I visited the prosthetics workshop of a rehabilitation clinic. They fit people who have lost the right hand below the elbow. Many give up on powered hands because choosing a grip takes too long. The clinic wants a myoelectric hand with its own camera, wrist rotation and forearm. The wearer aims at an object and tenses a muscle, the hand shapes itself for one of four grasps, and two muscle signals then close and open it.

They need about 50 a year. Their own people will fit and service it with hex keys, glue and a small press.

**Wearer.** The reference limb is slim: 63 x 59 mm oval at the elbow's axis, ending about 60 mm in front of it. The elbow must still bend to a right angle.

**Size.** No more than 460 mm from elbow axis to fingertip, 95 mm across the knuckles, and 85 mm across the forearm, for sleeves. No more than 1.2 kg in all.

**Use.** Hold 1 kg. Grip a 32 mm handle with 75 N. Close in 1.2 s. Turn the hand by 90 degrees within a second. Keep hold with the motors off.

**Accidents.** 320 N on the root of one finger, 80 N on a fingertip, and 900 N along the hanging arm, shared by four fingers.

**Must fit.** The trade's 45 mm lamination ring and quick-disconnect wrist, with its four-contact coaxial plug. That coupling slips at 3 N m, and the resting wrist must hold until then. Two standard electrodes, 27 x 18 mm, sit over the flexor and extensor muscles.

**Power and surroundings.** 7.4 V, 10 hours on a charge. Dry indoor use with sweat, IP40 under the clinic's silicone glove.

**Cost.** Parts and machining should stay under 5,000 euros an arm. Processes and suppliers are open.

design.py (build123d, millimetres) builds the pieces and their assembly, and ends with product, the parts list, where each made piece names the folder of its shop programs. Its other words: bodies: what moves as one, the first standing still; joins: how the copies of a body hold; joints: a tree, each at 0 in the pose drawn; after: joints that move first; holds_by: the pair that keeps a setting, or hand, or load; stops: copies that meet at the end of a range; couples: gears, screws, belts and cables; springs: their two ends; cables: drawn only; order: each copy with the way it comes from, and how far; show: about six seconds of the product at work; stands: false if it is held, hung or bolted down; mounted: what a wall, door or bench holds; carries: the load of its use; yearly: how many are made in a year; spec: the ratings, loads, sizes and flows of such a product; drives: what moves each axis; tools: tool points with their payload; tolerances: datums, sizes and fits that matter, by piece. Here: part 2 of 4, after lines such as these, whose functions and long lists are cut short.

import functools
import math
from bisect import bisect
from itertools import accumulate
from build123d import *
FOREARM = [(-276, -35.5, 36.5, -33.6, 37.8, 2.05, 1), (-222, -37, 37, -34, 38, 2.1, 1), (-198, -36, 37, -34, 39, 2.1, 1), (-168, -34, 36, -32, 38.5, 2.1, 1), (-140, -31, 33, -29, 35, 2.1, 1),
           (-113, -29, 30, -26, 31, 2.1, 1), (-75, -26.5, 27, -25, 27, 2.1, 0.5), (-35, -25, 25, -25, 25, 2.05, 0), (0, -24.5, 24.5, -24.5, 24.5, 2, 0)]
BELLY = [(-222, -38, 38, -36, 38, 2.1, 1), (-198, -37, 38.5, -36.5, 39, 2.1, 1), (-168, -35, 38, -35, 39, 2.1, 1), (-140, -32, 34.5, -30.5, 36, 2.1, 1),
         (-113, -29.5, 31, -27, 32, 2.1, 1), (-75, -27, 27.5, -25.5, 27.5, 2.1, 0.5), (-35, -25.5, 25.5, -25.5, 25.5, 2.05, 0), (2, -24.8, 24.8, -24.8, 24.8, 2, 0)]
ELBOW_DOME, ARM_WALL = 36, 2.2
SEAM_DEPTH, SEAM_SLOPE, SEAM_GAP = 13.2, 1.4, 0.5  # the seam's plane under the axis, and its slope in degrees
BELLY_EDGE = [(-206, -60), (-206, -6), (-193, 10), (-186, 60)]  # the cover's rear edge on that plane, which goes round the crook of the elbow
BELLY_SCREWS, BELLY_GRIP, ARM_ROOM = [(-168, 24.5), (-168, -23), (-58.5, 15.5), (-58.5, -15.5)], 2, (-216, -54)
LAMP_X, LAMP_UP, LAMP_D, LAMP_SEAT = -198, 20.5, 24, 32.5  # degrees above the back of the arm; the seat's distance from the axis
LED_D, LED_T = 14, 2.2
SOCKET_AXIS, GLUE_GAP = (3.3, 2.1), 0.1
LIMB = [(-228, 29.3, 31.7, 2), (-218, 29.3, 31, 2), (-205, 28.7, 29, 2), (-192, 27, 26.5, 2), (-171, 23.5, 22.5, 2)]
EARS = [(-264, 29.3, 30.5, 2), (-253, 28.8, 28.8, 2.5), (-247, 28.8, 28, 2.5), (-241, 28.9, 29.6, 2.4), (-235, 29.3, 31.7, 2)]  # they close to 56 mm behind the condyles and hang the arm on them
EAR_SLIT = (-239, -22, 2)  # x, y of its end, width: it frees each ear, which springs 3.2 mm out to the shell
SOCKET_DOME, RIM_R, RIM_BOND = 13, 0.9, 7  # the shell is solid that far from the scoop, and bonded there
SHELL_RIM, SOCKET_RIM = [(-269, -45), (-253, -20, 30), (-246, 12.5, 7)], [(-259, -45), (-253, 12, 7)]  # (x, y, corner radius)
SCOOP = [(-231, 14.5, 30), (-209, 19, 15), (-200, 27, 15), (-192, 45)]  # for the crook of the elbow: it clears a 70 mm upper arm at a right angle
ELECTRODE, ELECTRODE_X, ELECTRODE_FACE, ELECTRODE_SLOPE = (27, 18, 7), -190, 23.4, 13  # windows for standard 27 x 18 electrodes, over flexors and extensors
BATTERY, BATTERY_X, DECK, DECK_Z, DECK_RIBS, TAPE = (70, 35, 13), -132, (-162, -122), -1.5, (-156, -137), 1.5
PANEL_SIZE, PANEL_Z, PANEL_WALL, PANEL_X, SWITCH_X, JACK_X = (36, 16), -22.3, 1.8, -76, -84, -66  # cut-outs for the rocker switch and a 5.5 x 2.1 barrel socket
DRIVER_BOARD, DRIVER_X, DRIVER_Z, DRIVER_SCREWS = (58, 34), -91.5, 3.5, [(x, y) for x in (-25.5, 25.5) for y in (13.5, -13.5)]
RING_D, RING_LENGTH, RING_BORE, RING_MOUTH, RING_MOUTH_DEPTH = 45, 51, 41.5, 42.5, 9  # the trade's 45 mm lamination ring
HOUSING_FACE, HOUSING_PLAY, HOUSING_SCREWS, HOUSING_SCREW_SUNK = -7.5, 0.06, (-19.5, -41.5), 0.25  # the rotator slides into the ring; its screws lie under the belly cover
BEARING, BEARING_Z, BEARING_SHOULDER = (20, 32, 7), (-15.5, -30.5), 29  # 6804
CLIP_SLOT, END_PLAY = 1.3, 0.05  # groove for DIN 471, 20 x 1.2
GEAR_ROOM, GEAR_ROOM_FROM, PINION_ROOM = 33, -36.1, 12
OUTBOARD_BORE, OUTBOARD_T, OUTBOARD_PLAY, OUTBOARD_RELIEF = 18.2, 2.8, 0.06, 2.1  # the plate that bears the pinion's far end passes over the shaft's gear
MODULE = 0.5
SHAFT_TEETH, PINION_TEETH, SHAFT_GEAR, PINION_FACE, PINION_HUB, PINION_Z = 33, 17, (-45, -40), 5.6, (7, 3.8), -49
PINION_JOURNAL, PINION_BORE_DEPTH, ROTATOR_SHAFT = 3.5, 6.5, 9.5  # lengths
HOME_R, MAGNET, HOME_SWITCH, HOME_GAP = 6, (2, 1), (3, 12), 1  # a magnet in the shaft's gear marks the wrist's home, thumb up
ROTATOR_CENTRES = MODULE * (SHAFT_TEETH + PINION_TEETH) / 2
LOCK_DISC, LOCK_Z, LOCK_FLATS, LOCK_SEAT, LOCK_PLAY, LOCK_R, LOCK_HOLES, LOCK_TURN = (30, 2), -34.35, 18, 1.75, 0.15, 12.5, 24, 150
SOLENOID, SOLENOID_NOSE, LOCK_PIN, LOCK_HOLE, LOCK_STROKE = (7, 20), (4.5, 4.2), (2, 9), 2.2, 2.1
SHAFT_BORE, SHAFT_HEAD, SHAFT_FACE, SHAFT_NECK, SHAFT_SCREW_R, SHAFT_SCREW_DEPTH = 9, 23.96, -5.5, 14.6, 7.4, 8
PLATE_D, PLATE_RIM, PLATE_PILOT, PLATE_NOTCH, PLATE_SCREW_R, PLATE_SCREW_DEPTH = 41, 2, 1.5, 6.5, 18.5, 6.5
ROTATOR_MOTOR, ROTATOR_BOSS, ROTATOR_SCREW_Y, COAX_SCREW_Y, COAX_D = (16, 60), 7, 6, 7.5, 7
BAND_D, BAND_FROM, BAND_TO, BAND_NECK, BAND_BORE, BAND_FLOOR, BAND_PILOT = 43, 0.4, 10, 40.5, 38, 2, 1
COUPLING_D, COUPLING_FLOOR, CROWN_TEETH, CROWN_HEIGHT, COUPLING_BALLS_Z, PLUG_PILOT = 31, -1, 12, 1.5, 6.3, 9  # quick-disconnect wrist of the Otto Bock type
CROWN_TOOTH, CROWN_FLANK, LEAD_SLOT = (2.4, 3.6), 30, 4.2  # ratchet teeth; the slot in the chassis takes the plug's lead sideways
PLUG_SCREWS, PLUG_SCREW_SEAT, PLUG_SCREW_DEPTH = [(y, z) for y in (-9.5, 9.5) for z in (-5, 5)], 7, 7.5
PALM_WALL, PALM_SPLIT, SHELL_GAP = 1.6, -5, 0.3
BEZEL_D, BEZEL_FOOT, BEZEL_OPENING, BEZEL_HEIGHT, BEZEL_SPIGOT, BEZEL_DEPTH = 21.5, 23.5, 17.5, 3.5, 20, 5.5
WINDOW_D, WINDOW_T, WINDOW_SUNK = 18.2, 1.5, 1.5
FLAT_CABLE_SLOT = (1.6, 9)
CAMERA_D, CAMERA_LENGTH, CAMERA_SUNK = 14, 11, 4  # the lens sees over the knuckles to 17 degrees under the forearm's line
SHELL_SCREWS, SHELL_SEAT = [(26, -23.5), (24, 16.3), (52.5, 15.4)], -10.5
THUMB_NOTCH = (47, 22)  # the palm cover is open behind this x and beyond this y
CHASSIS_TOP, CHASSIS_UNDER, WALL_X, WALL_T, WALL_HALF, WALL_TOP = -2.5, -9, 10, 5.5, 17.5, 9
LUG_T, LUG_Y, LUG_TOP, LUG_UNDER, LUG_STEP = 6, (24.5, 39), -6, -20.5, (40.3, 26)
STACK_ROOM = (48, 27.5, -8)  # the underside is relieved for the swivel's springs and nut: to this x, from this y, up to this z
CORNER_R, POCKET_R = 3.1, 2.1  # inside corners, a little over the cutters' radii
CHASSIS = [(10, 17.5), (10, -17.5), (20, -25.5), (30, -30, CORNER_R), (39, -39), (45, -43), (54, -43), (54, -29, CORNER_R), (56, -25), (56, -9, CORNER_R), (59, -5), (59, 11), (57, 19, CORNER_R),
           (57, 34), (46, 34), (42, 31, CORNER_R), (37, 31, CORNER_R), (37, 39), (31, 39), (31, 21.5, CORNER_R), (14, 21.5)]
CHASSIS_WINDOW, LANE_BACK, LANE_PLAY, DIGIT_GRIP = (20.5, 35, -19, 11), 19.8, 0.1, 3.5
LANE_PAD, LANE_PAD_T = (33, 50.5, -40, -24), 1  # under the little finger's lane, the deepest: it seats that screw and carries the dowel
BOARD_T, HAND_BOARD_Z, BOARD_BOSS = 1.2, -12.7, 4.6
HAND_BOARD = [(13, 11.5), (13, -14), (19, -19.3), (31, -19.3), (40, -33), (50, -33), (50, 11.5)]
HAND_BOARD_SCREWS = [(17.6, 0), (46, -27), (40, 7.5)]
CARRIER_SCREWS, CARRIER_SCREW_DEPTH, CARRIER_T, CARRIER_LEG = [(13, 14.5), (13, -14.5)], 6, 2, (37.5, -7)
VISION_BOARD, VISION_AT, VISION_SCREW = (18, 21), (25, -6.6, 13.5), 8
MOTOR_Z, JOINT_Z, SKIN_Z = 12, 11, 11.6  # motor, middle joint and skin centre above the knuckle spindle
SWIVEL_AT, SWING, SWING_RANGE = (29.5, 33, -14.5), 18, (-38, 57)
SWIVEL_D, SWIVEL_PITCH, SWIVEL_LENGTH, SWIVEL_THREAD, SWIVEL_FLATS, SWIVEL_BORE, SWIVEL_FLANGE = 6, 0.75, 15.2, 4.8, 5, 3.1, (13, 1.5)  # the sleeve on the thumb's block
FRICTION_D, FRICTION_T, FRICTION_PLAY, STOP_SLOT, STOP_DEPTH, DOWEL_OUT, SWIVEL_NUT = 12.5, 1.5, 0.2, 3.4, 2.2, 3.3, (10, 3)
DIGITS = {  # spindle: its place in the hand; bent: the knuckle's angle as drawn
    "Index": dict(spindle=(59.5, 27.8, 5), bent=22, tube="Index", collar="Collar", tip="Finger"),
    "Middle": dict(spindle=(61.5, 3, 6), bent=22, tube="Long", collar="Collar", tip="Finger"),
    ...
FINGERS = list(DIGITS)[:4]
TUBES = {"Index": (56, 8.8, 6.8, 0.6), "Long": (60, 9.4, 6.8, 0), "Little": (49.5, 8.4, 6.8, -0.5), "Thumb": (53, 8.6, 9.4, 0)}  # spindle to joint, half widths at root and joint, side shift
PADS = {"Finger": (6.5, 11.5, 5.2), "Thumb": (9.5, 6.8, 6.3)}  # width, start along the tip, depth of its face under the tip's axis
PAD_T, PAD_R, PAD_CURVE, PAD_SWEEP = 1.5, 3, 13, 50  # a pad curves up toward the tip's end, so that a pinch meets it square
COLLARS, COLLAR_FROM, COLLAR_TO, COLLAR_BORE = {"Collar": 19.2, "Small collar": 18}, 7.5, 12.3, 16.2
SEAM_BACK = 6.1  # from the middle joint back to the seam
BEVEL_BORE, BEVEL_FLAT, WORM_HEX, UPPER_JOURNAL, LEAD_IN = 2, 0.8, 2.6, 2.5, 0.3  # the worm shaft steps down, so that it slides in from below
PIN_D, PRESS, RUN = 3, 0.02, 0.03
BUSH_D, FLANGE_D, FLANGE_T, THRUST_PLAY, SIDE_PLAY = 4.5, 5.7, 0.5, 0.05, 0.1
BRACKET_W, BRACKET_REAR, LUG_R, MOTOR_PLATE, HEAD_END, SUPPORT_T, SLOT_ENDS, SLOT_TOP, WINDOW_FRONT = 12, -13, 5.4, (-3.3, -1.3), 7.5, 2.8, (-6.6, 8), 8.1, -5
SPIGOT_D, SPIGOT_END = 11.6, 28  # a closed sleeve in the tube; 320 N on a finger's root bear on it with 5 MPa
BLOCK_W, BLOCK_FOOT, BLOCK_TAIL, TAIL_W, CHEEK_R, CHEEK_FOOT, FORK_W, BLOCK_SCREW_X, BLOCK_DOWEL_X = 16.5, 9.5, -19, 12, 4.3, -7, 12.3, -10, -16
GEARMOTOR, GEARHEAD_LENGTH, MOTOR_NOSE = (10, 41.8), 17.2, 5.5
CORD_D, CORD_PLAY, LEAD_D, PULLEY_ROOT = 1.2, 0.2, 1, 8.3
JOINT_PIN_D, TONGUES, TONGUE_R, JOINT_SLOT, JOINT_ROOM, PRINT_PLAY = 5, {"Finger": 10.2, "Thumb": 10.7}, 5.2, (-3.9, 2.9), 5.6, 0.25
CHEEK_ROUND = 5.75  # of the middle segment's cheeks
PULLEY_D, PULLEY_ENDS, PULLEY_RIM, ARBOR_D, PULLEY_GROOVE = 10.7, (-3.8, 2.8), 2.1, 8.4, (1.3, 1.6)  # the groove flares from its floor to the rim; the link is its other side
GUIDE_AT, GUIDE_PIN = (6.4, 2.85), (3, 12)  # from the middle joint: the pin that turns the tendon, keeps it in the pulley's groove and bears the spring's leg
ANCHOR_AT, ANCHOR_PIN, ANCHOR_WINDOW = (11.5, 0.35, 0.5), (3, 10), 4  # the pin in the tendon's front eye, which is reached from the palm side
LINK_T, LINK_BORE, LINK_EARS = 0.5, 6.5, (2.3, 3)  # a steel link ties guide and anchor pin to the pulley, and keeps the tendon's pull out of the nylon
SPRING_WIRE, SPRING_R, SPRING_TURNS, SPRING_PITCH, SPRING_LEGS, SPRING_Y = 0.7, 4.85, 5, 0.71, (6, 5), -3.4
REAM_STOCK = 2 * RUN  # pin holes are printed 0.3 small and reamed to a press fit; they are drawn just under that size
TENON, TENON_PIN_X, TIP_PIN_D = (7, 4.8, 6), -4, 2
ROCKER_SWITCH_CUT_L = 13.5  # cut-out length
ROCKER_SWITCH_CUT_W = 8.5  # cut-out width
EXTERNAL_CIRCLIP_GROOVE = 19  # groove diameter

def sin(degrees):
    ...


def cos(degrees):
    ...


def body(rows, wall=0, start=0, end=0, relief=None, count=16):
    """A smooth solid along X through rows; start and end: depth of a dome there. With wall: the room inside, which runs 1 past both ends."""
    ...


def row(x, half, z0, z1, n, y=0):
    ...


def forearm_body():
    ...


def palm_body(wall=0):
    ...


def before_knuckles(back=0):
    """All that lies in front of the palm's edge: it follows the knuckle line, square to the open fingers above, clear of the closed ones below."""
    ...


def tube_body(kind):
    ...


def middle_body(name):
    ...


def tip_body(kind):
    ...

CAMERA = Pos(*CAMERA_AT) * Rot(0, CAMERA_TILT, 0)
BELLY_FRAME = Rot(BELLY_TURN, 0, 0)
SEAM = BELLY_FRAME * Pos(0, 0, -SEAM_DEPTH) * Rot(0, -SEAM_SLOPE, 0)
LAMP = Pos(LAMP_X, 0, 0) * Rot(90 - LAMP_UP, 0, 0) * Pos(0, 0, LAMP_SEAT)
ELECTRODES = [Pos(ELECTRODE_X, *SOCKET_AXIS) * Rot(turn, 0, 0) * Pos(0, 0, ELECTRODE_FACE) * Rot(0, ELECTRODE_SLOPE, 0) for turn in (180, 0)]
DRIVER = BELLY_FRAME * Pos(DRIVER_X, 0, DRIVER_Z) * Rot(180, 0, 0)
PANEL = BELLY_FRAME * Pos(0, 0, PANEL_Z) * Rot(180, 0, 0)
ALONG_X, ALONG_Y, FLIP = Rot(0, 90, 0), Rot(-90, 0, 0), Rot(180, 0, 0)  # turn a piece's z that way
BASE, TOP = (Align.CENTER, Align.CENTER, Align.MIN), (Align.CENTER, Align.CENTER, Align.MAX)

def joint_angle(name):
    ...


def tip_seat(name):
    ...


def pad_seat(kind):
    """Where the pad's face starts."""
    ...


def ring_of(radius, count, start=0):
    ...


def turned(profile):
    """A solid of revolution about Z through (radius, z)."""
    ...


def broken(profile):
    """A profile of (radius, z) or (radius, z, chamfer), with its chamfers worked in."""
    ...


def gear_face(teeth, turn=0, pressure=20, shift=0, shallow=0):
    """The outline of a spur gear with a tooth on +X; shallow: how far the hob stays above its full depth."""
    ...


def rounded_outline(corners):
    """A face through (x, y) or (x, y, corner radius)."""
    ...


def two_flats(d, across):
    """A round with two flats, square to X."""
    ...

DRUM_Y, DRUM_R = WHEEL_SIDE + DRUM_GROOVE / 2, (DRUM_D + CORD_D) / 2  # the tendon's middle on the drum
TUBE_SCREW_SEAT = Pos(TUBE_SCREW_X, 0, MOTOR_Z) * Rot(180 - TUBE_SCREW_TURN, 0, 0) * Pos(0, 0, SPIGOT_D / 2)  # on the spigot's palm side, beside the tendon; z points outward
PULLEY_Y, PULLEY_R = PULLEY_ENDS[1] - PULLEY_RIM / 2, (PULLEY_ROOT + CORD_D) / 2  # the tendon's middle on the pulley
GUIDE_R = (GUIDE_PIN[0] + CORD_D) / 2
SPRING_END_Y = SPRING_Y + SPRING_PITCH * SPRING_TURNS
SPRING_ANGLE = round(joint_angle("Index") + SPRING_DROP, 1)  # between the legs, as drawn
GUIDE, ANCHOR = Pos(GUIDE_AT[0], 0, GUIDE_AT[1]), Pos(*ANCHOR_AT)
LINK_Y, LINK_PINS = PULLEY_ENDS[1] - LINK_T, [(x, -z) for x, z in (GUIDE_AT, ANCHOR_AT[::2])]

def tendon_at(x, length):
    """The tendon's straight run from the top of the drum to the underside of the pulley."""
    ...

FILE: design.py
def beak(at, width, play=0):
    """Plan of the point in which the first segment's back runs over the middle joint."""
    return [(at - SEAM_BACK - 1, -width / 2 - play), (at - SEAM_BACK + play, -width / 2 - play), (at - 1 + play, -0.7 - play), (at - 1 + play, 0.7 + play),
            (at - SEAM_BACK + play, width / 2 + play), (at - SEAM_BACK - 1, width / 2 + play)]


def tendon_channel(length):
    """Round below, open to the motor above."""
    with BuildPart() as channel:
        for x in (0, length):
            cord = tendon_at(x, length)
            with BuildSketch(Plane.YZ.offset(x)):
                with Locations((cord.Y, (cord.Z + 7.6) / 2)):
                    SlotCenterToCenter(7.6 - cord.Z, CORD_D + 2 * CORD_PLAY, rotation=90)
        loft(ruled=True)
        with Locations((0, DRUM_Y, 0)):
            Box(COLLAR_TO, CORD_D + 3 * CORD_PLAY, DRUM_R + 1.5, align=(Align.MIN, Align.CENTER, Align.MIN))  # open under the collar
    return channel.part


def leg_funnel(length):
    """Room for a spring's leg, which bears on its roof along +X."""
    return [(0, 0), (0, -2.8), (2.5, -2.8), (length + 0.4, -SPRING_WIRE - 0.4), (length + 0.4, 0)]


def make_motor_tube(kind):
    length, outside, tongue = TUBES[kind][0], tube_body(kind), TONGUES["Thumb" if kind == "Thumb" else "Finger"]
    seam, bore_end, channel = length - SEAM_BACK, MOTOR_PLATE[1] + GEARMOTOR[1] + 1.8, tendon_channel(length)
    with BuildPart() as front:  # all beyond the seam, but for the beak
        with BuildSketch(Plane.XZ):
            Polygon((seam, 25), (seam, JOINT_Z), (seam - 2.6, 0), (length + 2, 0), (length + 2, 25), align=None)
        extrude(amount=12, both=True)
        with BuildSketch(Plane.XY.offset(JOINT_Z)):
            Polygon(*beak(length, tongue), align=None)
        extrude(amount=12, mode=Mode.SUBTRACT)
    with BuildPart() as tube:
        add(outside)
        add(front.part, mode=Mode.SUBTRACT)
        with Locations(Pos(COLLAR_FROM, 0, SKIN_Z) * ALONG_X):
            Cylinder(COLLAR_BORE / 2 - 0.08, COLLAR_TO - COLLAR_FROM + 1, align=BASE)  # seat of the collar
        with BuildSketch(Plane.XZ):  # tongue
            with Locations((length, JOINT_Z)):
                Circle(TONGUE_R)
                Rectangle(SEAM_BACK + 2, 2 * TONGUE_R, align=(Align.MAX, Align.CENTER))
        extrude(amount=tongue / 2 + 0.02, both=True)
        with BuildSketch(Plane.XZ.offset(-JOINT_SLOT[1])):  # room for pulley and spring
            with Locations((length, JOINT_Z)):
                Circle(JOINT_ROOM)
                Polygon((-2.5, 0), (-0.99, JOINT_ROOM - 0.2), (-0.99, 9), (8, 9), (8, -8), (-2.5, -8), align=None)
        extrude(amount=JOINT_SLOT[1] - JOINT_SLOT[0], mode=Mode.SUBTRACT)
        with Locations(Pos(0, 0, MOTOR_Z) * ALONG_X):
            Cylinder(GEARMOTOR[0] / 2 + 0.15, bore_end, align=BASE, mode=Mode.SUBTRACT)
        with Locations(Pos(COLLAR_FROM, 0, MOTOR_Z) * Rot(0, -90, 0)):  # socket for the bracket's spigot
            CounterSinkHole(SPIGOT_D / 2 + GLUE_GAP, SPIGOT_D / 2 + GLUE_GAP + LEAD_IN, SPIGOT_END + 0.2 - COLLAR_FROM, 90)
        with Locations(TUBE_SCREW_SEAT):
            Cylinder(3.5 / 2, 10, mode=Mode.SUBTRACT)  # for an M2.5 insert
        with BuildSketch(Plane.XZ):  # groove for the motor's lead
            Polygon((0, MOTOR_Z), (bore_end - 0.1, MOTOR_Z), (bore_end - 0.1, 18.4), (SPIGOT_END + 6, 18.4), (SPIGOT_END + 2, 19.1), (COLLAR_TO, 19.1), (COLLAR_TO, 22), (0, 22), align=None)
        extrude(amount=LEAD_D / 2 + 0.2, both=True, mode=Mode.SUBTRACT)
        if kind != "Thumb":
            add(channel, mode=Mode.SUBTRACT)
            with Locations((length, JOINT_SLOT[1], JOINT_Z)):
                Box(TONGUE_R, 2 * LINK_T, JOINT_ROOM, align=Align.MAX, mode=Mode.SUBTRACT)  # room for the link in a full fist
        with Locations(Pos(length, 0, JOINT_Z) * ALONG_Y):
            Hole((JOINT_PIN_D + RUN) / 2)
        with BuildSketch(Plane.XZ.offset(-SPRING_Y)):  # funnel for the spring's fixed leg, which bears on its roof
            with Locations((length, JOINT_Z + SPRING_R + SPRING_WIRE / 2)):
                Polygon(*[(-x, z) for x, z in leg_funnel(SPRING_LEGS[0])[::-1]], align=None)
        extrude(amount=SPRING_Y - JOINT_SLOT[0], both=True, mode=Mode.SUBTRACT)
    return tube.part


def link_outline(play=0):
    """The tendon link, in the pulley's frame."""
    with BuildSketch() as outline:
        Circle(TONGUE_R + play)
        for pin, radius in zip(LINK_PINS, LINK_EARS):
            with Locations(pin):
                Circle(radius + play)
        make_hull()
    return outline.sketch


def make_tendon_link():
    outline = link_outline()
    with BuildPart() as link:
        extrude(outline, LINK_T, dir=(0, 0, 1))
        Hole(LINK_BORE / 2)
        with Locations(*LINK_PINS):
            Hole((GUIDE_PIN[0] + RUN) / 2)
    return link.part


def make_middle_segment(name):
    outside, room, tongue = middle_body(name), TONGUE_R + PRINT_PLAY + 0.1, TONGUES[DIGITS[name]["tip"]]
    link_slot = ALONG_Y * Pos(0, 0, LINK_Y + LINK_T / 2) * link_outline(PRINT_PLAY)
    with BuildPart() as segment:
        add(outside)
        with BuildSketch(Plane.XZ):  # round underside of the cheeks
            Polygon((-9, 0), (-9, -9), (1.5, -9), (0, -CHEEK_ROUND - 0.1), (0, 0), align=None)
            Circle(CHEEK_ROUND, mode=Mode.SUBTRACT)
        extrude(amount=12, both=True, mode=Mode.SUBTRACT)
        with BuildSketch(Plane.XZ):  # room for the tongue, open and closed
            Circle(room)
            Polygon((-9, room), (0, room), (room, 0), (room + 1.9, -10), (-9, -10), align=None)
        extrude(amount=tongue / 2 + PRINT_PLAY, both=True, mode=Mode.SUBTRACT)
        with BuildSketch():
            Polygon(*beak(0, tongue, PRINT_PLAY + 0.1), align=None)
        extrude(amount=10, mode=Mode.SUBTRACT)
        with BuildSketch(Plane.XZ.offset(-SPRING_END_Y - 0.1)):  # funnel for the spring's moving leg
            with Locations(Rot(0, 0, joint_angle(name) - SPRING_ANGLE) * Pos(0, SPRING_R + SPRING_WIRE / 2)):
                Polygon(*leg_funnel(SPRING_LEGS[1]), align=None)
        extrude(amount=0.7, both=True, mode=Mode.SUBTRACT)
        if name in FINGERS:
            with BuildSketch(Plane.XZ.offset(-PULLEY_Y)):  # the tendon's way over the guide pin, its eye round the anchor pin, and the window
                with Locations(GUIDE_AT):
                    Circle(GUIDE_R + CORD_D / 2 + CORD_PLAY)
                with Locations(ANCHOR_AT[::2]):
                    Circle(ANCHOR_PIN[0] / 2 + CORD_D)
                    Rectangle(ANCHOR_WINDOW, 12, align=(Align.CENTER, Align.MAX))
                SlotCenterPoint([(a + b) / 2 for a, b in zip(GUIDE_AT, ANCHOR_AT[::2])], GUIDE_AT, ANCHOR_PIN[0] + 2 * CORD_D - 0.1)
            extrude(amount=CORD_D / 2 + CORD_PLAY, both=True, mode=Mode.SUBTRACT)
            extrude(link_slot, LINK_T / 2 + PRINT_PLAY, both=True, mode=Mode.SUBTRACT)
            with Locations(GUIDE * Pos(0, SPRING_END_Y - 0.6, 0) * ALONG_Y):
                Cylinder(GUIDE_R + 0.2, PULLEY_Y - SPRING_END_Y, align=BASE, mode=Mode.SUBTRACT)  # where the spring's leg bears on the pin
            with Locations(GUIDE * ALONG_Y, ANCHOR * ALONG_Y):
                Hole((GUIDE_PIN[0] - REAM_STOCK) / 2)
        with Locations(ALONG_Y):
            Hole((JOINT_PIN_D - REAM_STOCK) / 2)
        with Locations(tip_seat(name)):
            Box(10, 30, 30, align=(Align.MIN, Align.CENTER, Align.CENTER), mode=Mode.SUBTRACT)
            Box(2 * TENON[0] + 0.6, TENON[1] + PRINT_PLAY, TENON[2] + PRINT_PLAY, mode=Mode.SUBTRACT)
        with Locations(tip_seat(name) * Pos(TENON_PIN_X, 0, 0) * ALONG_Y):
            Hole((TIP_PIN_D - REAM_STOCK) / 2)
    return segment.part


def pad_arc(width, thick, start, sweep):
    """What lies on the pad's curved seat."""
    axis = Axis((0, 0, PAD_CURVE), (0, -1, 0))
    with BuildPart() as arc:
        with BuildSketch(Plane.YZ) as across_it:
            with Locations((0, PAD_T)):
                Rectangle(width, thick, align=(Align.CENTER, Align.MAX))
        revolve(across_it.sketch.rotate(axis, start), axis, sweep)
    return arc.part


def make_tip(kind):
    outside, seat = tip_body(kind), pad_arc(20, 6, -1, 90)
    with BuildPart() as tip:
        with Locations((2, 0, 0)):
            Box(TENON[0] + 2, TENON[1], TENON[2], align=(Align.MAX, Align.CENTER, Align.CENTER))
        chamfer(tip.faces().sort_by(Axis.X)[0].edges(), 0.5)
        add(outside)
        with Locations(pad_seat(kind)):
            add(seat, mode=Mode.SUBTRACT)
        with Locations(Pos(TENON_PIN_X, 0, 0) * ALONG_Y):
            Hole((TIP_PIN_D - REAM_STOCK) / 2)
    return tip.part


def make_pad(kind):
    with BuildPart() as pad:
        add(pad_arc(PADS[kind][0], PAD_T, 0, PAD_SWEEP))
        fillet(pad.edges().sort_by(SortBy.LENGTH)[:4], PAD_R)
    return pad.part


PULLEY_BORE = JOINT_PIN_D + RUN  # it idles on the pin
PULLEY_FLANK = [(d / 2, PULLEY_Y - wide / 2) for d, wide in ((PULLEY_D, PULLEY_GROOVE[1]), (PULLEY_ROOT + CORD_D, PULLEY_GROOVE[0]), (PULLEY_ROOT, PULLEY_GROOVE[0]))]
LINK_SEAT = (LINK_BORE - RUN) / 2
PULLEY_PROFILE = broken([(PULLEY_BORE / 2, PULLEY_ENDS[0], 0.4), (ARBOR_D / 2, PULLEY_ENDS[0], 0.3), (ARBOR_D / 2, PULLEY_ENDS[1] - PULLEY_RIM), (PULLEY_D / 2, PULLEY_ENDS[1] - PULLEY_RIM),
                         *PULLEY_FLANK, (PULLEY_ROOT / 2, LINK_Y), (LINK_SEAT, LINK_Y), (LINK_SEAT, PULLEY_ENDS[1]), (PULLEY_BORE / 2, PULLEY_ENDS[1])])


def make_pulley():
    return turned(PULLEY_PROFILE)


def spring_path():
    """Centre line of the return spring about Z: its legs run along -X and, turned by SPRING_ANGLE, along +X."""
    turns = SPRING_TURNS + SPRING_ANGLE / 360
    coil = Edge.make_helix(SPRING_PITCH, SPRING_PITCH * turns, SPRING_R).rotate(Axis.Z, -90).translate((0, 0, SPRING_Y))
    return [Edge.make_line(coil @ 0 - coil % 0 * SPRING_LEGS[0], coil @ 0), coil, Edge.make_line(coil @ 1, coil @ 1 + coil % 1 * SPRING_LEGS[1])]


def make_return_spring():
    path = Wire(spring_path())
    with BuildPart() as spring:
        with BuildSketch(Plane(path @ 0, z_dir=path % 0)):
            Circle(SPRING_WIRE / 2)
        sweep(path=path, is_frenet=True)
    return spring.part


# ---------------------------------------------------------------- palm
LUG_X = SWIVEL_AT[0] + SWIVEL_FLANGE[1]
STOP_R = BLOCK_SCREW_X - BLOCK_DOWEL_X


def lanes():
    """For each finger: the spindle's x and y, and the height of the floor that its block stands on."""
    return [(x, y, z - BLOCK_FOOT) for x, y, z in (DIGITS[name]["spindle"] for name in FINGERS)]


def stop_slot(width):
    """The slot that limits the thumb's swing, in (y, z). At full width its ends meet the dowel."""
    short = math.degrees((STOP_SLOT - PIN_D) / 2 / STOP_R)
    first, last = SWING + SWING_RANGE[0] + short, SWING + SWING_RANGE[1] - short
    with BuildSketch() as slot:
        SlotArc(Edge.make_three_point_arc(*[(SWIVEL_AT[1] - STOP_R * sin(a), SWIVEL_AT[2] + STOP_R * cos(a)) for a in (first, (first + last) / 2, last)]), width)
    return slot.sketch


def lane_pad():
    """Plan of the pad under the little finger's lane; it runs out at the chassis' edge."""
    plan, (x0, x1, y0, y1) = rounded_outline(CHASSIS), LANE_PAD
    with BuildSketch() as pad:
        with Locations((x0, y0)):
            RectangleRounded(x1 - x0, y1 - y0, POCKET_R, align=Align.MIN)
        add(plan, mode=Mode.INTERSECT)
    return pad.sketch


def make_chassis():
    plan, pad, slot, (x0, x1, y0, y1) = rounded_outline(CHASSIS), lane_pad(), stop_slot(STOP_SLOT), CHASSIS_WINDOW
    with BuildPart() as chassis:
        extrude(Pos(0, 0, CHASSIS_UNDER) * plan, CHASSIS_TOP - CHASSIS_UNDER, dir=(0, 0, 1))
        extrude(Pos(0, 0, CHASSIS_UNDER) * pad, LANE_PAD_T, dir=(0, 0, -1))
        with Locations((WALL_X, 0, CHASSIS_TOP)):  # wall that takes the wrist plug
            Box(WALL_T, 2 * WALL_HALF, WALL_TOP - CHASSIS_TOP, align=(Align.MIN, Align.CENTER, Align.MIN))
        with Locations((LUG_X, LUG_Y[0], LUG_UNDER)):  # lug of the thumb's swivel
            Box(LUG_T, LUG_Y[1] - LUG_Y[0], CHASSIS_UNDER - LUG_UNDER, align=Align.MIN)
        with BuildSketch(Plane.XY.offset(LUG_TOP)):
            with Locations((LUG_STEP[0] - 15, LUG_STEP[1] + 15)):
                RectangleRounded(30, 30, POCKET_R)
        extrude(amount=10, mode=Mode.SUBTRACT)
        with BuildSketch(Plane.XY.offset(STACK_ROOM[2])):
            with Locations((LUG_X + LUG_T, STACK_ROOM[1])):
                RectangleRounded(STACK_ROOM[0] - LUG_X - LUG_T, 20, POCKET_R, align=Align.MIN)
        extrude(amount=-10, mode=Mode.SUBTRACT)
        with Locations(*[(x, y, CHASSIS_UNDER) for x, y in HAND_BOARD_SCREWS]):
            Cylinder(BOARD_BOSS / 2, CHASSIS_UNDER - HAND_BOARD_Z - BOARD_T, align=TOP)
        for x, y, floor in lanes():
            with BuildSketch(Plane.XY.offset(floor)):
                with Locations((x - LANE_BACK + 20, y)):
                    RectangleRounded(40, BLOCK_W + LANE_PLAY, POCKET_R)
            extrude(amount=10, mode=Mode.SUBTRACT)
            with Locations((x + BLOCK_SCREW_X, y, floor - DIGIT_GRIP)):
                Hole(3.2 / 2)
                Cylinder(6.2 / 2, 10, align=TOP, mode=Mode.SUBTRACT)
            with Locations((x + BLOCK_DOWEL_X, y, 0)):
                Hole((PIN_D + RUN) / 2)
        with BuildSketch():  # window for the board's plugs
            with Locations(((x0 + x1) / 2, (y0 + y1) / 2)):
                RectangleRounded(x1 - x0, y1 - y0, POCKET_R)
        extrude(amount=15, both=True, mode=Mode.SUBTRACT)
        with Locations(*SHELL_SCREWS):
            Hole(2.9 / 2)
        with Locations(*HAND_BOARD_SCREWS):
            Hole(2 / 2)  # M2
        with Locations(*[(x, y, WALL_TOP) for x, y in CARRIER_SCREWS]):
            Cylinder(2 / 2, CARRIER_SCREW_DEPTH, align=TOP, mode=Mode.SUBTRACT)  # M2
        with Locations(Pos(WALL_X, 0, 0) * ALONG_X):
            Cylinder(PLUG_PILOT / 2, WALL_T, align=BASE, mode=Mode.SUBTRACT)
        with Locations((WALL_X + WALL_T / 2, 0, 0)):
            Box(WALL_T + 1, LEAD_SLOT, WALL_TOP, align=BASE, mode=Mode.SUBTRACT)
        with Locations(*[Pos(WALL_X, y, z) * ALONG_X for y, z in PLUG_SCREWS]):
            Cylinder(3 / 2, PLUG_SCREW_DEPTH, align=BASE, mode=Mode.SUBTRACT)  # M3
        with Locations(Pos(LUG_X, *SWIVEL_AT[1:]) * ALONG_X):
            Cylinder((SWIVEL_D + RUN) / 2, LUG_T, align=BASE, mode=Mode.SUBTRACT)
        extrude(Plane.YZ.offset(LUG_X) * slot, STOP_DEPTH, dir=(1, 0, 0), mode=Mode.SUBTRACT)
    return chassis.part


WASHER_Z = SWIVEL_FLANGE[1] + LUG_T  # along the sleeve, from the thumb's block
STACK_Z = WASHER_Z + FRICTION_T
SWIVEL_PROFILE = broken([(SWIVEL_BORE / 2, 0), (SWIVEL_FLANGE[0] / 2, 0), (SWIVEL_FLANGE[0] / 2, SWIVEL_FLANGE[1]), (SWIVEL_D / 2, SWIVEL_FLANGE[1]), (SWIVEL_D / 2, SWIVEL_LENGTH, LEAD_IN),
                         (SWIVEL_BORE / 2, SWIVEL_LENGTH)])


def make_swivel_sleeve():
    """Screwed to the thumb's block and keyed by its dowel. Its flange rubs on one face of the lug, and its flats turn the washer on the other."""
    with BuildPart() as sleeve:
        add(turned(SWIVEL_PROFILE))
        with Locations(*[(side * (SWIVEL_FLATS / 2 + 1), 0, WASHER_Z - 0.5) for side in (1, -1)]):
            Box(2, SWIVEL_D, SWIVEL_LENGTH, align=BASE, mode=Mode.SUBTRACT)
        with BuildSketch():
            SlotCenterPoint((-STOP_R - 2, 0), (-STOP_R, 0), PIN_D + RUN)
        extrude(amount=SWIVEL_FLANGE[1], mode=Mode.SUBTRACT)
    return sleeve.part


def make_friction_washer():
    bore = two_flats(SWIVEL_D + FRICTION_PLAY, SWIVEL_FLATS + FRICTION_PLAY)
    with BuildPart() as washer:
        with BuildSketch():
            Circle(FRICTION_D / 2)
            add(bore, mode=Mode.SUBTRACT)
        extrude(amount=FRICTION_T)
    return washer.part


def make_back_shell():
    seat = CAMERA * Pos(0, 0, -BEZEL_HEIGHT)
    with BuildPart() as turret:  # short where it stands over the knuckles, long where it sinks into the mound
        Cylinder(BEZEL_FOOT / 2 + 0.25, 12, align=TOP)
        split(bisect_by=Plane((BEZEL_FOOT / 2, 0, -1.4), z_dir=(-sin(13), 0, cos(13))))
    with BuildPart() as room:
        add(palm_body(PALM_WALL))
        with Locations(*[(x, y, CHASSIS_TOP) for x, y in SHELL_SCREWS]):
            Cylinder(3.2, 45, align=BASE, mode=Mode.SUBTRACT)  # posts
    with BuildPart() as shell:
        add(palm_body())
        add([room.part, before_knuckles()], mode=Mode.SUBTRACT)
        split(bisect_by=Plane.XY.offset(PALM_SPLIT))
        with Locations(seat):
            add(turret.part)
            Cylinder(BEZEL_FOOT / 2 + 0.25, 20, align=BASE, mode=Mode.SUBTRACT)
            Cylinder(BEZEL_SPIGOT / 2 + GLUE_GAP, 16, mode=Mode.SUBTRACT)
        with Locations(*[(x, y, CHASSIS_TOP) for x, y in SHELL_SCREWS]):
            Cylinder(3.5 / 2, 5.5, align=BASE, mode=Mode.SUBTRACT)  # for M2.5 inserts
    return shell.part


def thumb_notch(more=0):
    with BuildPart() as notch:
        with BuildSketch():
            with Locations((THUMB_NOTCH[0] - 30, THUMB_NOTCH[1] + 30)):
                RectangleRounded(60 + 2 * more, 60 + 2 * more, 2 + more)
        extrude(amount=-40)
    return notch.part


def make_palm_cover():
    under = CHASSIS_UNDER - SHELL_GAP
    with BuildPart() as walls:  # across the front and round the thumb, up to the chassis
        add([before_knuckles(PALM_WALL), thumb_notch(PALM_WALL)])
        split(bisect_by=Plane.XY.offset(under), keep=Keep.BOTTOM)
        with Locations(*[(x, y, CHASSIS_UNDER) for x, y in SHELL_SCREWS]):
            Cylinder(3.8, 20, align=TOP)
    with BuildPart() as room:
        add(palm_body(PALM_WALL))
        add(walls.part, mode=Mode.SUBTRACT)
    with BuildPart() as cover:
        add(palm_body())
        split(bisect_by=Plane.XY.offset(PALM_SPLIT - SHELL_GAP), keep=Keep.BOTTOM)
        add([room.part, before_knuckles(), thumb_notch()], mode=Mode.SUBTRACT)
        with Locations(*[(x, y, SHELL_SEAT) for x, y in SHELL_SCREWS]):
            Hole(2.9 / 2)
            Cylinder(2.5, 20, align=TOP, mode=Mode.SUBTRACT)
        with Locations((lanes()[0][0] + BLOCK_SCREW_X, lanes()[0][1], under)):
            Cylinder(3, 1.4, mode=Mode.SUBTRACT)  # clear of the index finger's screw
    return cover.part


BEZEL_PROFILE = broken([(BEZEL_OPENING / 2, 0, 0.4), (BEZEL_D / 2, 0, 0.4), (BEZEL_FOOT / 2, -BEZEL_HEIGHT), (BEZEL_SPIGOT / 2, -BEZEL_HEIGHT), (BEZEL_SPIGOT / 2, -BEZEL_DEPTH, 0.3),
                        (WINDOW_D / 2 + GLUE_GAP, -BEZEL_DEPTH), (WINDOW_D / 2 + GLUE_GAP, -WINDOW_SUNK), (BEZEL_OPENING / 2, -WINDOW_SUNK)])


def make_camera_bezel():
    return turned(BEZEL_PROFILE)


def make_camera_window():
    with BuildPart() as window:
        Cylinder(WINDOW_D / 2, WINDOW_T, align=BASE)
    return window.part


VISION_SCREWS = [(VISION_AT[0], VISION_AT[1] + side * VISION_SCREW) for side in (1, -1)]

def make_camera_carrier():
    back, (leg_x, leg_y) = CAMERA_SUNK + CAMERA_LENGTH, CARRIER_LEG
    deck = rounded_outline([(WALL_X + 0.8, 16.6), (WALL_X + 0.8, -16.6), (20, -18), (32, -18, 2), (leg_x + 1.8, leg_y - 3), (leg_x + 1.8, leg_y + 3), (32, 5, 2), (WALL_X + 7, 5, 2), (WALL_X + WALL_T, 16.6)])
    with BuildPart() as carrier:
        extrude(Pos(0, 0, WALL_TOP) * deck, CARRIER_T, dir=(0, 0, 1))
        with BuildSketch(Plane.XZ.offset(-leg_y)):  # leg that stands on the chassis and rises to the cup
            Polygon((leg_x - 1.8, CHASSIS_TOP), (leg_x + 1.8, CHASSIS_TOP), (leg_x + 1.8, 15), (leg_x + 9.3, 22.9), (leg_x + 5.3, 27.4), (leg_x - 1.8, 20), align=None)
        extrude(amount=2.5, both=True)
        with Locations(CAMERA * Pos(0, 0, -back - 1.8)):  # cup for the camera
            Cylinder(CAMERA_D / 2 + 1.4, 4.8, align=BASE)
        with Locations(CAMERA * Pos(0, 0, -back)):
            Cylinder(CAMERA_D / 2 + GLUE_GAP, 10, align=BASE, mode=Mode.SUBTRACT)
            with Locations((-3.5, 0, 0)):
                Box(*FLAT_CABLE_SLOT, 3, align=TOP, mode=Mode.SUBTRACT)
        with Locations(*[(x, y, VISION_AT[2]) for x, y in VISION_SCREWS]):
            Cylinder(2.9, VISION_AT[2] - WALL_TOP, align=TOP)
            Hole(3 / 2)  # for M2 inserts
        with Locations(*CARRIER_SCREWS):
            Hole(2.4 / 2)
    return carrier.part


def make_camera_module():
    with BuildPart() as camera:
        with Locations((0, 0, -CAMERA_LENGTH)):
            Cylinder(CAMERA_D / 2, CAMERA_LENGTH - 4, align=BASE)
        Cylinder(CAMERA_D / 2 - 2, 4, align=TOP)  # lens barrel
        Cone(1.5, 3.8, 1.2, align=TOP, mode=Mode.SUBTRACT)
    return camera.part


def make_vision_module():
    with BuildPart() as module:
        with BuildSketch():
            RectangleRounded(*VISION_BOARD, 1)
            with Locations((0, VISION_SCREW), (0, -VISION_SCREW)):
                Circle(1.1, mode=Mode.SUBTRACT)
        extrude(amount=BOARD_T)
        with Locations((-1.5, 0, BOARD_T)):
            Box(11, 11, 2, align=BASE)  # processor and radio under their shield
        with Locations((6.5, 0, BOARD_T)):
            Box(3.5, 9, 1.2, align=BASE)  # socket for the camera's cable
    return module.part


def hand_board_outline():
    return rounded_outline([(x, y, 1) for x, y in HAND_BOARD])


def make_hand_board():
    outline = hand_board_outline()
    with BuildPart() as board:
        extrude(outline, BOARD_T, dir=(0, 0, 1))
        with Locations(*HAND_BOARD_SCREWS):
            Hole(1.1)
    return board.part


# ---------------------------------------------------------------- wrist rotator
HOUSING_R, FLANGE_R, SEAT_R = (RING_BORE - HOUSING_PLAY) / 2, RING_MOUTH / 2 - 0.1, (BEARING[1] - PRESS) / 2
RING_INSIDE = [(RING_MOUTH / 2 + 0.3, 0), (RING_MOUTH / 2, -0.3), (RING_MOUTH / 2, -RING_MOUTH_DEPTH), (RING_BORE / 2, -RING_MOUTH_DEPTH), (RING_BORE / 2, -RING_LENGTH)]
SEAT_LEAD_IN = [(SEAT_R + 0.1, GEAR_ROOM_FROM), (SEAT_R + 0.1, BEARING_Z[1] - 1), (SEAT_R, BEARING_Z[1] - 0.5)]
HOUSING_PROFILE = broken([(FLANGE_R, HOUSING_FACE), (FLANGE_R, -RING_MOUTH_DEPTH), (HOUSING_R, -RING_MOUTH_DEPTH), (HOUSING_R, -RING_LENGTH, 0.5), (GEAR_ROOM / 2, -RING_LENGTH, 0.3),
                          (GEAR_ROOM / 2, GEAR_ROOM_FROM), *SEAT_LEAD_IN, (SEAT_R, BEARING_Z[1] + BEARING[2]), (BEARING_SHOULDER / 2, BEARING_Z[1] + BEARING[2]),
                          (BEARING_SHOULDER / 2, BEARING_Z[0]), (SEAT_R, BEARING_Z[0]), (SEAT_R, HOUSING_FACE, 0.5)])
SUNK_HEAD_D, SUNK_HEAD_H, HOUSING_SINK = 6.72, 1.86, 4.2  # ISO 10642 M3
PLATE_SCREWS, SHAFT_SCREWS = ring_of(PLATE_SCREW_R, 3, 60), ring_of(SHAFT_SCREW_R, 4, 45)
ROTATOR_SCREWS, COAX_SCREWS = [(ROTATOR_CENTRES, side * ROTATOR_SCREW_Y) for side in (1, -1)], [(0, side * COAX_SCREW_Y) for side in (1, -1)]


def on_belly_side(radius):
    """Where the rotator's screws meet a round of this radius; z points outward."""
    return [Pos(-radius, 0, z) * Rot(0, -90, 0) for z in HOUSING_SCREWS]


def make_lamination_ring():
    with BuildPart() as ring:
        add(turned([(RING_D / 2, -RING_LENGTH), (RING_D / 2, 0), *RING_INSIDE]))
        with Locations(*on_belly_side(RING_D / 2)):
            CounterSinkHole(3.2 / 2, SUNK_HEAD_D / 2 + HOUSING_SCREW_SUNK, 4, 90)
    return ring.part


def make_rotator_housing():
    with BuildPart() as housing:
        add(turned(HOUSING_PROFILE))
        with Locations((ROTATOR_CENTRES, 0, GEAR_ROOM_FROM)):
            Cylinder(PINION_ROOM / 2, RING_LENGTH, align=TOP, mode=Mode.SUBTRACT)
        with Locations(*[(x, y, -RING_LENGTH) for x, y in PLATE_SCREWS]):
            Cylinder(2 / 2, PLATE_SCREW_DEPTH, align=BASE, mode=Mode.SUBTRACT)  # M2
        with Locations(*on_belly_side(HOUSING_R)):
            CounterSinkHole(3 / 2, HOUSING_SINK / 2, 8, 90)  # M3
    return housing.part


CLIP_Z = BEARING_Z[1] - END_PLAY
SHAFT_TIP, JOURNAL, JOURNAL_END = MODULE * (SHAFT_TEETH + 2) / 2, (BEARING[0] + PRESS / 2) / 2, LOCK_Z + LOCK_DISC[1] - LOCK_SEAT
SHAFT_PROFILE = broken([(SHAFT_BORE / 2, SHAFT_FACE), (SHAFT_HEAD / 2, SHAFT_FACE, 0.3), (SHAFT_HEAD / 2, BEARING_Z[0] + BEARING[2]), (JOURNAL, BEARING_Z[0] + BEARING[2]), (JOURNAL, CLIP_Z),
                        (EXTERNAL_CIRCLIP_GROOVE / 2, CLIP_Z), (EXTERNAL_CIRCLIP_GROOVE / 2, CLIP_Z - CLIP_SLOT), (JOURNAL, CLIP_Z - CLIP_SLOT), (JOURNAL, JOURNAL_END, 0.3), (SHAFT_NECK / 2, JOURNAL_END),
                        (SHAFT_NECK / 2, SHAFT_GEAR[1]), (SHAFT_TIP, SHAFT_GEAR[1]), (SHAFT_TIP, SHAFT_GEAR[0]), (SHAFT_BORE / 2, SHAFT_GEAR[0])])


def make_output_shaft():
    teeth = gear_face(SHAFT_TEETH)
    with BuildPart() as shaft:
        add(turned(SHAFT_PROFILE))
        with BuildSketch(Plane.XY.offset(SHAFT_GEAR[0])):
            Circle(SHAFT_TIP + 1)
            add(teeth, mode=Mode.SUBTRACT)
        extrude(amount=SHAFT_GEAR[1] - SHAFT_GEAR[0], mode=Mode.SUBTRACT)
        with Locations(*[(x, y, SHAFT_FACE) for x, y in SHAFT_SCREWS]):
            Cylinder(3 / 2, SHAFT_SCREW_DEPTH, align=TOP, mode=Mode.SUBTRACT)  # M3
        with Locations(*[(side * (LOCK_FLATS / 2 + 2), 0, LOCK_Z + LOCK_DISC[1]) for side in (1, -1)]):
            Box(4, 2 * JOURNAL, LOCK_DISC[1], align=TOP, mode=Mode.SUBTRACT)  # flats for the lock's disc
        with Locations((-HOME_R, 0, SHAFT_GEAR[0])):
            Cylinder(MAGNET[0] / 2 + 0.025, MAGNET[1], align=BASE, mode=Mode.SUBTRACT)
    return shaft.part


LOCK_AT = ring_of(LOCK_R, 1, LOCK_TURN)[0]
LOCK_BORE = (2 * JOURNAL + RUN, LOCK_FLATS + LOCK_PLAY)  # its round centres the ring of holes, and its flats take the torque


def make_lock_disc():
    bore = two_flats(*LOCK_BORE)
    with BuildPart() as disc:
        with BuildSketch():
            Circle(LOCK_DISC[0] / 2)
            add(bore, mode=Mode.SUBTRACT)
        extrude(amount=LOCK_DISC[1])
        with PolarLocations(LOCK_R, LOCK_HOLES):
            Hole(LOCK_HOLE / 2)
    return disc.part


def make_solenoid():
    with BuildPart() as case:
        Cylinder(SOLENOID[0] / 2, SOLENOID[1], align=TOP)
        Cylinder(SOLENOID_NOSE[0] / 2, SOLENOID_NOSE[1], align=BASE)
        chamfer([case.edges().sort_by(Axis.Z)[k] for k in (0, -1)], LEAD_IN)
        with Locations((0, 0, SOLENOID_NOSE[1])):
            Hole((LOCK_PIN[0] + RUN) / 2, LOCK_PIN[1])
    return case.part


def make_pinion():
    teeth, end = gear_face(PINION_TEETH), PINION_HUB[1] + PINION_FACE
    with BuildPart() as pinion:
        with Locations((0, 0, end)):
            Cylinder(PIN_D / 2, PINION_JOURNAL, align=BASE)  # runs in the outboard bush
        chamfer(pinion.edges().sort_by(Axis.Z)[-1], 0.3)
        extrude(Pos(0, 0, PINION_HUB[1]) * teeth, PINION_FACE, dir=(0, 0, 1))
        Cylinder(PINION_HUB[0] / 2, PINION_HUB[1], align=BASE)
        Cylinder((PIN_D + PRESS) / 2, PINION_BORE_DEPTH, align=BASE, mode=Mode.SUBTRACT)
        with Locations(Pos(0, 0, PINION_HUB[1] / 2) * ALONG_X):
            Cylinder(2 / 2, PINION_HUB[0], align=BASE, mode=Mode.SUBTRACT)  # M2
    return pinion.part


def outboard_outline():
    """A disc for the gear room, keyed by an ear in the pinion's room; the corners between them are relieved."""
    disc, ear = (GEAR_ROOM - OUTBOARD_PLAY) / 2, (PINION_ROOM - OUTBOARD_PLAY) / 2
    x = (ROTATOR_CENTRES ** 2 + disc ** 2 - ear ** 2) / (2 * ROTATOR_CENTRES)
    with BuildSketch() as outline:
        Circle(disc)
        with Locations((ROTATOR_CENTRES, 0)):
            Circle(ear)
        with Locations(*[(x, side * math.sqrt(disc ** 2 - x ** 2)) for side in (1, -1)]):
            Circle(OUTBOARD_RELIEF, mode=Mode.SUBTRACT)
    return outline.sketch


def make_outboard_plate():
    outline = outboard_outline()
    with BuildPart() as plate:
        extrude(outline, OUTBOARD_T)
        Hole(OUTBOARD_BORE / 2)
        with Locations(LOCK_AT):
            Hole((SOLENOID_NOSE[0] + RUN) / 2)
        with Locations((ROTATOR_CENTRES, 0, 0)):
            Hole(BUSH_D / 2)
    return plate.part


PLATE_PROFILE = broken([(0, 0), (PLATE_D / 2, 0, 0.3), (PLATE_D / 2, PLATE_RIM), (GEAR_ROOM / 2 - 0.02, PLATE_RIM), (GEAR_ROOM / 2 - 0.02, PLATE_RIM + PLATE_PILOT, 0.3), (0, PLATE_RIM + PLATE_PILOT)])


def make_motor_plate():
    with BuildPart() as plate:
        add(turned(PLATE_PROFILE))
        Hole(COAX_D / 2 + 0.05)
        with BuildSketch():  # seat of the gearhead's boss, open to the pilot's edge
            with Locations((ROTATOR_CENTRES, 0)):
                Circle(ROTATOR_BOSS / 2 + 0.01)
        extrude(amount=5, mode=Mode.SUBTRACT)
        with BuildSketch(Plane.XY.offset(PLATE_RIM)):
            with Locations((ROTATOR_CENTRES, 0)):
                Rectangle(10, PLATE_NOTCH, align=(Align.MIN, Align.CENTER))
        extrude(amount=5, mode=Mode.SUBTRACT)
        with Locations(*PLATE_SCREWS, *ROTATOR_SCREWS):
            Hole(2.2 / 2)
        with Locations(*COAX_SCREWS):
            Hole(2 / 2)  # M2
        with Locations((-HOME_R, 0, 0)):
            Hole(HOME_SWITCH[0] / 2 + 0.05)
        with Locations(LOCK_AT):
            Hole(SOLENOID[0] / 2 + 0.1)
    return plate.part


def make_rotator_motor():
    radius, length = ROTATOR_MOTOR[0] / 2, ROTATOR_MOTOR[1]
    with BuildPart() as case:
        Cylinder(radius, length, align=TOP)
        chamfer(case.edges(), 0.3)
        with BuildSketch(Plane.XY.offset(-27), Plane.XY.offset(-length + 7)):  # gearhead, motor and encoder
            Circle(radius)
            Circle(radius - 0.3, mode=Mode.SUBTRACT)
        extrude(amount=0.4, mode=Mode.SUBTRACT)
        Cylinder(ROTATOR_BOSS / 2, 1.6, align=BASE)
        Cylinder(PIN_D / 2 + 0.03, 12, mode=Mode.SUBTRACT)
        with Locations((0, ROTATOR_SCREW_Y), (0, -ROTATOR_SCREW_Y)):
            Hole(2 / 2, 4)
    return case.part


PINION_OUT, SHAFT_FLAT = PINION_Z + RING_LENGTH + PLATE_RIM, 1.2


def make_rotator_motor_shaft():
    out = ROTATOR_SHAFT
    with BuildPart() as shaft:
        with Locations((0, 0, out)):
            Cylinder(PIN_D / 2, out + 5.9, align=TOP)
        chamfer(shaft.edges().sort_by(Axis.Z)[-1], 0.2)
        with Locations((SHAFT_FLAT + 1, 0, PINION_OUT)):
            Box(2, 3, out, align=BASE, mode=Mode.SUBTRACT)
    return shaft.part


BAND_PROFILE = broken([(SHAFT_BORE / 2, SHAFT_FACE), (SHAFT_HEAD / 2 + 0.02, SHAFT_FACE), (SHAFT_HEAD / 2 + 0.02, SHAFT_FACE - BAND_PILOT, 0.3), (BAND_NECK / 2, SHAFT_FACE - BAND_PILOT, 0.5), (BAND_NECK / 2, BAND_FROM),
                       (BAND_D / 2, BAND_FROM, 0.3), (BAND_D / 2, BAND_TO, 0.5), (BAND_BORE / 2, BAND_TO, 0.3), (BAND_BORE / 2, SHAFT_FACE + BAND_FLOOR), (SHAFT_BORE / 2, SHAFT_FACE + BAND_FLOOR)])


def make_wrist_band():
    with BuildPart() as band:
        add(turned(BAND_PROFILE))
        with Locations(*SHAFT_SCREWS):
            Hole(3.2 / 2)
    return band.part


def crown(play=0):
    """The ratchet that carries the wrist's torque across the coupling, and slips beyond 3 N m when the hand is turned by force."""
    long, wide = CROWN_TOOTH
    with BuildPart() as tooth:
        with BuildSketch(Plane.YZ):
            Trapezoid(wide + 2 * play, CROWN_HEIGHT + play, 90 - CROWN_FLANK, align=(Align.CENTER, Align.MIN))
        extrude(amount=(long + play) / 2, both=True)
    with BuildPart() as teeth:
        with Locations((0, 0, COUPLING_FLOOR)):
            with PolarLocations(COUPLING_D / 2 - 0.5, CROWN_TEETH):
                add(tooth.part)
    return teeth.part


def make_coupling_socket():
    bore, floor, out = COUPLING_D / 2 + 0.03, SHAFT_FACE + BAND_FLOOR, BAND_BORE / 2 - 0.03
    groove = [(bore, COUPLING_BALLS_Z + 1.3), (bore + 0.6, COUPLING_BALLS_Z + 0.6), (bore + 0.6, COUPLING_BALLS_Z - 0.6), (bore, COUPLING_BALLS_Z - 1.3)]
    profile = broken([(SHAFT_BORE / 2, floor), (out, floor, 0.6), (out, BAND_TO - 0.3), (bore, BAND_TO - 0.3, 0.6), *groove, (bore, COUPLING_FLOOR), (SHAFT_BORE / 2, COUPLING_FLOOR)])
    teeth = crown()
    with BuildPart() as socket:
        add([turned(profile), teeth])
        with Locations(*SHAFT_SCREWS):
            Hole(3.2 / 2)
    return socket.part


def make_coupling_plug():
    """Inside the bought plug a ring locks the balls in their groove, and a full turn of the hand frees them; ring and ratchet spring are left undrawn"""
    out, contacts, nose = COUPLING_D / 2, COAX_D / 2 - 0.95, PLUG_PILOT / 2 - 0.02
    balls = [(out, COUPLING_BALLS_Z - 1.15), (out + 0.5, COUPLING_BALLS_Z - 0.6), (out + 0.5, COUPLING_BALLS_Z + 0.6), (out, COUPLING_BALLS_Z + 1.15)]
    profile = [(11, COUPLING_FLOOR), (out, COUPLING_FLOOR), *balls, (out, WALL_X), (nose, WALL_X), (nose, WALL_X + 3), (0, WALL_X + 3), (0, WALL_X - 0.5), (contacts, WALL_X - 0.5), (contacts, 2.3), (11, 2.3)]
    gaps = crown(0.06)
    with BuildPart() as plug:
        add(turned(profile))
        add(gaps, mode=Mode.SUBTRACT)
        with Locations(*[(y, z, PLUG_SCREW_SEAT) for y, z in PLUG_SCREWS]):
            Hole(3.2 / 2)
            Cylinder(2.9, 10, align=TOP, mode=Mode.SUBTRACT)
    return plug.part


COAX_FLANGE = 2.5


def make_coaxial_plug():
    back = RING_LENGTH + PLATE_RIM
    with BuildPart() as plug:
        with BuildSketch():
            SlotOverall(2 * COAX_SCREW_Y + 6, 8, rotation=90)
            with Locations(*COAX_SCREWS):
                Circle(1.1, mode=Mode.SUBTRACT)
        extrude(amount=-COAX_FLANGE)
        Cylinder(COAX_D / 2, back + 1.5, align=BASE)
        Cylinder(COAX_D / 2 - 1, back + WALL_X - 1, align=BASE)  # four contact rings
        chamfer(plug.edges().sort_by(Axis.Z)[-1], 0.6)
    return plug.part


# ---------------------------------------------------------------- forearm
def belly_side(gap=0, top=0):
    """All that lies beyond the seam."""
    with BuildPart() as side:
        with BuildSketch(Plane(SEAM * Pos(gap, 0, top))):
            Polygon((90, 60), *BELLY_EDGE[::-1], (90, -60), align=None)
        extrude(amount=60, dir=Plane(SEAM).z_dir * -1)
    return side.part


def socket_body(rows, walls=1, more=0):
    """The limb, grown by the socket's wall and that much more."""
    (y, z), grown = SOCKET_AXIS, [(x, wide + walls * wall + more, high + walls * wall + more) for x, wide, high, wall in rows]
    end = walls * rows[-1][3] + more
    grown[-1] = (grown[-1][0] + end, *grown[-1][1:])
    return body([row(x, wide, z - high, z + high, 2, y) for x, wide, high in grown], end=SOCKET_DOME + end, count=40)


def socket_room(more):
    """The socket's outside, run straight out at the rear: it slides in, and its ears have room."""
    return socket_body([(EARS[0][0] - 2, *LIMB[0][1:]), *LIMB], more=more)


def elbow_trim(rim, more=0):
    """All that is cut away behind a rim and in the crook of the elbow."""
    plan = rounded_outline([(-300, -45), *rim, *SCOOP, (-300, 45)])
    with BuildPart() as trim:
        extrude(offset(plan, more, mode=Mode.PRIVATE) if more else plan, 50, both=True)
    return trim.part


def ring_seat():
    """The bore of the lamination ring, its shoulder and the way on for the motor plate."""
    bore, on = RING_D / 2 + GLUE_GAP, RING_BORE / 2 + 0.4
    return ALONG_X * turned([(0, 1), (bore + 1.4, 1), (bore, -0.4), (bore, -RING_LENGTH), (on, -RING_LENGTH), (on, ARM_ROOM[1] - 2), (0, ARM_ROOM[1] - 2)])


def cover_bosses(height):
    """Bosses of the belly cover's screws, each with a web to the wall; they stand on the seam's plane."""
    with BuildPart() as bosses:
        with BuildSketch(Plane(SEAM)):
            with Locations(*[(x, y + math.copysign(10, y)) for x, y in BELLY_SCREWS]):
                SlotCenterToCenter(20, 6.6, rotation=90)
        extrude(amount=height)
    return bosses.part


def make_forearm_shell():
    bosses, belly, limb, seat = cover_bosses(7), belly_side(), socket_room(GLUE_GAP), ring_seat()
    trim, rim = elbow_trim(SHELL_RIM), elbow_trim(SHELL_RIM, RIM_BOND)
    with BuildPart() as room:
        add(body(FOREARM[1:], ARM_WALL, count=22))
        with Locations((ARM_ROOM[0], 0, 0)):
            Box(ARM_ROOM[1] - ARM_ROOM[0], 100, 100, align=(Align.MIN, Align.CENTER, Align.CENTER), mode=Mode.INTERSECT)
        add([bosses, rim], mode=Mode.SUBTRACT)
        with Locations(LAMP * Pos(0, 0, -LED_T - 1.5)):
            Cylinder(LAMP_D / 2 + 2, 12, align=BASE, mode=Mode.SUBTRACT)
        with Locations(*[DRIVER * Pos(x, y, 0) for x, y in DRIVER_SCREWS]):
            Cylinder(3, 40, align=TOP, mode=Mode.SUBTRACT)
        with Locations(*[BELLY_FRAME * Pos(x, 0, DECK_Z) for x in DECK_RIBS]):
            Box(2, 24, 45, align=BASE, mode=Mode.SUBTRACT)
        with Locations(BELLY_FRAME * Pos(sum(DECK) / 2, 0, DECK_Z)):  # deck for the battery
            Box(DECK[1] - DECK[0], 26, 2, align=BASE, mode=Mode.SUBTRACT)
    with BuildPart() as shell:
        add(forearm_body())
        for cut in (trim, room.part, belly, limb, seat):
            add(cut, mode=Mode.SUBTRACT)
        with Locations(LAMP):
            Cylinder(LAMP_D / 2 + 0.15, 10, align=BASE, mode=Mode.SUBTRACT)
            Cylinder(LED_D / 2 + 0.15, 2 * LED_T + 0.4, mode=Mode.SUBTRACT)
            with Locations((LED_D / 2 - 2.2, 0, 0)):
                Cylinder(2, 10, mode=Mode.SUBTRACT)  # for the lamp's lead
        with Locations(*[SEAM * Pos(x, y, 0) for x, y in BELLY_SCREWS]):
            Cylinder(3.5 / 2, 11, mode=Mode.SUBTRACT)  # for M2.5 inserts
        with Locations(*[DRIVER * Pos(x, y, 0) for x, y in DRIVER_SCREWS]):
            Cylinder(3 / 2, 6, align=TOP, mode=Mode.SUBTRACT)  # for M2 inserts
    return shell.part


def make_belly_cover():
    bosses, side, inside, seat = cover_bosses(-30), belly_side(SEAM_GAP, -SEAM_GAP), belly_side(3, 5), ring_seat()
    with BuildPart() as room:
        add(body(BELLY, ARM_WALL + 0.3))
        add(inside, mode=Mode.INTERSECT)
        split(bisect_by=Plane.YZ.offset(ARM_ROOM[1]), keep=Keep.BOTTOM)
        add(bosses, mode=Mode.SUBTRACT)
        with BuildSketch(Plane(PANEL * Pos(PANEL_X, 0, -PANEL_WALL))):
            RectangleRounded(PANEL_SIZE[0] + 4, PANEL_SIZE[1] + 4, 6)
        extrude(amount=12, mode=Mode.SUBTRACT)
    with BuildPart() as cover:
        add(body(BELLY))
        add(side, mode=Mode.INTERSECT)
        split(bisect_by=Plane.YZ, keep=Keep.BOTTOM)
        for cut in (room.part, socket_room(1), seat):
            add(cut, mode=Mode.SUBTRACT)
        with BuildSketch(Plane(PANEL * Pos(PANEL_X, 0, 0))):  # recess that guards switch and charge socket
            RectangleRounded(*PANEL_SIZE, 4)
        extrude(amount=12, mode=Mode.SUBTRACT)
        with Locations(PANEL * Pos(SWITCH_X, 0, 0)):
            Box(ROCKER_SWITCH_CUT_L + 0.2, ROCKER_SWITCH_CUT_W, 8, mode=Mode.SUBTRACT)
        with Locations(PANEL * Pos(JACK_X, 0, 0)):
            Cylinder(8.2 / 2, 8, mode=Mode.SUBTRACT)
        with Locations(*[SEAM * Pos(x, y, 0) for x, y in BELLY_SCREWS]):
            Cylinder(2.9, SEAM_GAP + 0.5, align=TOP)
            Cylinder(2.9 / 2, 20, mode=Mode.SUBTRACT)
            with Locations((0, 0, -BELLY_GRIP)):
                Cylinder(2.45, 20, align=TOP, mode=Mode.SUBTRACT)
    return cover.part


def make_inner_socket():
    outside, inside, trim = socket_body(EARS + LIMB), socket_body(EARS + LIMB, 0), elbow_trim(SOCKET_RIM)
    with BuildPart() as socket:
        add(outside)
        add(inside, mode=Mode.SUBTRACT)
        add(trim, mode=Mode.SUBTRACT)
        rim = socket.faces().filter_by(GeomType.BSPLINE, reverse=True).filter_by(lambda face: face.center().X < SCOOP[-1][0])
        fillet([edge for edge in rim.edges() if inside.distance_to(edge @ 0.5) < 0.01], RIM_R)  # where it bears on the skin
        with BuildSketch():
            with Locations((EAR_SLIT[0], EAR_SLIT[1] + 30)):
                SlotOverall(60, EAR_SLIT[2], rotation=90)
        extrude(amount=50, both=True, mode=Mode.SUBTRACT)
        for place in ELECTRODES:
            with BuildSketch(Plane(place * Pos(0, 0, -5))):
                RectangleRounded(ELECTRODE[0] + 2 * GLUE_GAP, ELECTRODE[1] + 2 * GLUE_GAP, 3)
            extrude(amount=15, mode=Mode.SUBTRACT)
    return socket.part


def make_lamp_lens():
    skin = LAMP.inverse() * forearm_body()
    with BuildPart() as lens:
        Cylinder(LAMP_D / 2, 10, align=BASE)
        add(skin, mode=Mode.INTERSECT)
    return lens.part


def make_led_module():
    with BuildPart() as module:
        Cylinder(LED_D / 2, 1.2, align=BASE)
        with Locations((0, 0, 1.2)):
            Box(5, 5, LED_T - 1.2, align=BASE)
    return module.part


def make_electrode():
    with BuildPart() as electrode:
        with BuildSketch():
            RectangleRounded(*ELECTRODE[:2], 3)
        extrude(amount=ELECTRODE[2])
        fillet(electrode.edges().group_by(Axis.Z)[-1], 2)
        with GridLocations(9, 0, 3, 1):
            Box(5, 12, 0.5, align=TOP)  # contacts, the ground in the middle
    return electrode.part


def make_battery():
    with BuildPart() as pack:
        Box(*BATTERY, align=TOP)
        fillet(pack.edges().filter_by(Axis.X), 2.5)
    return pack.part
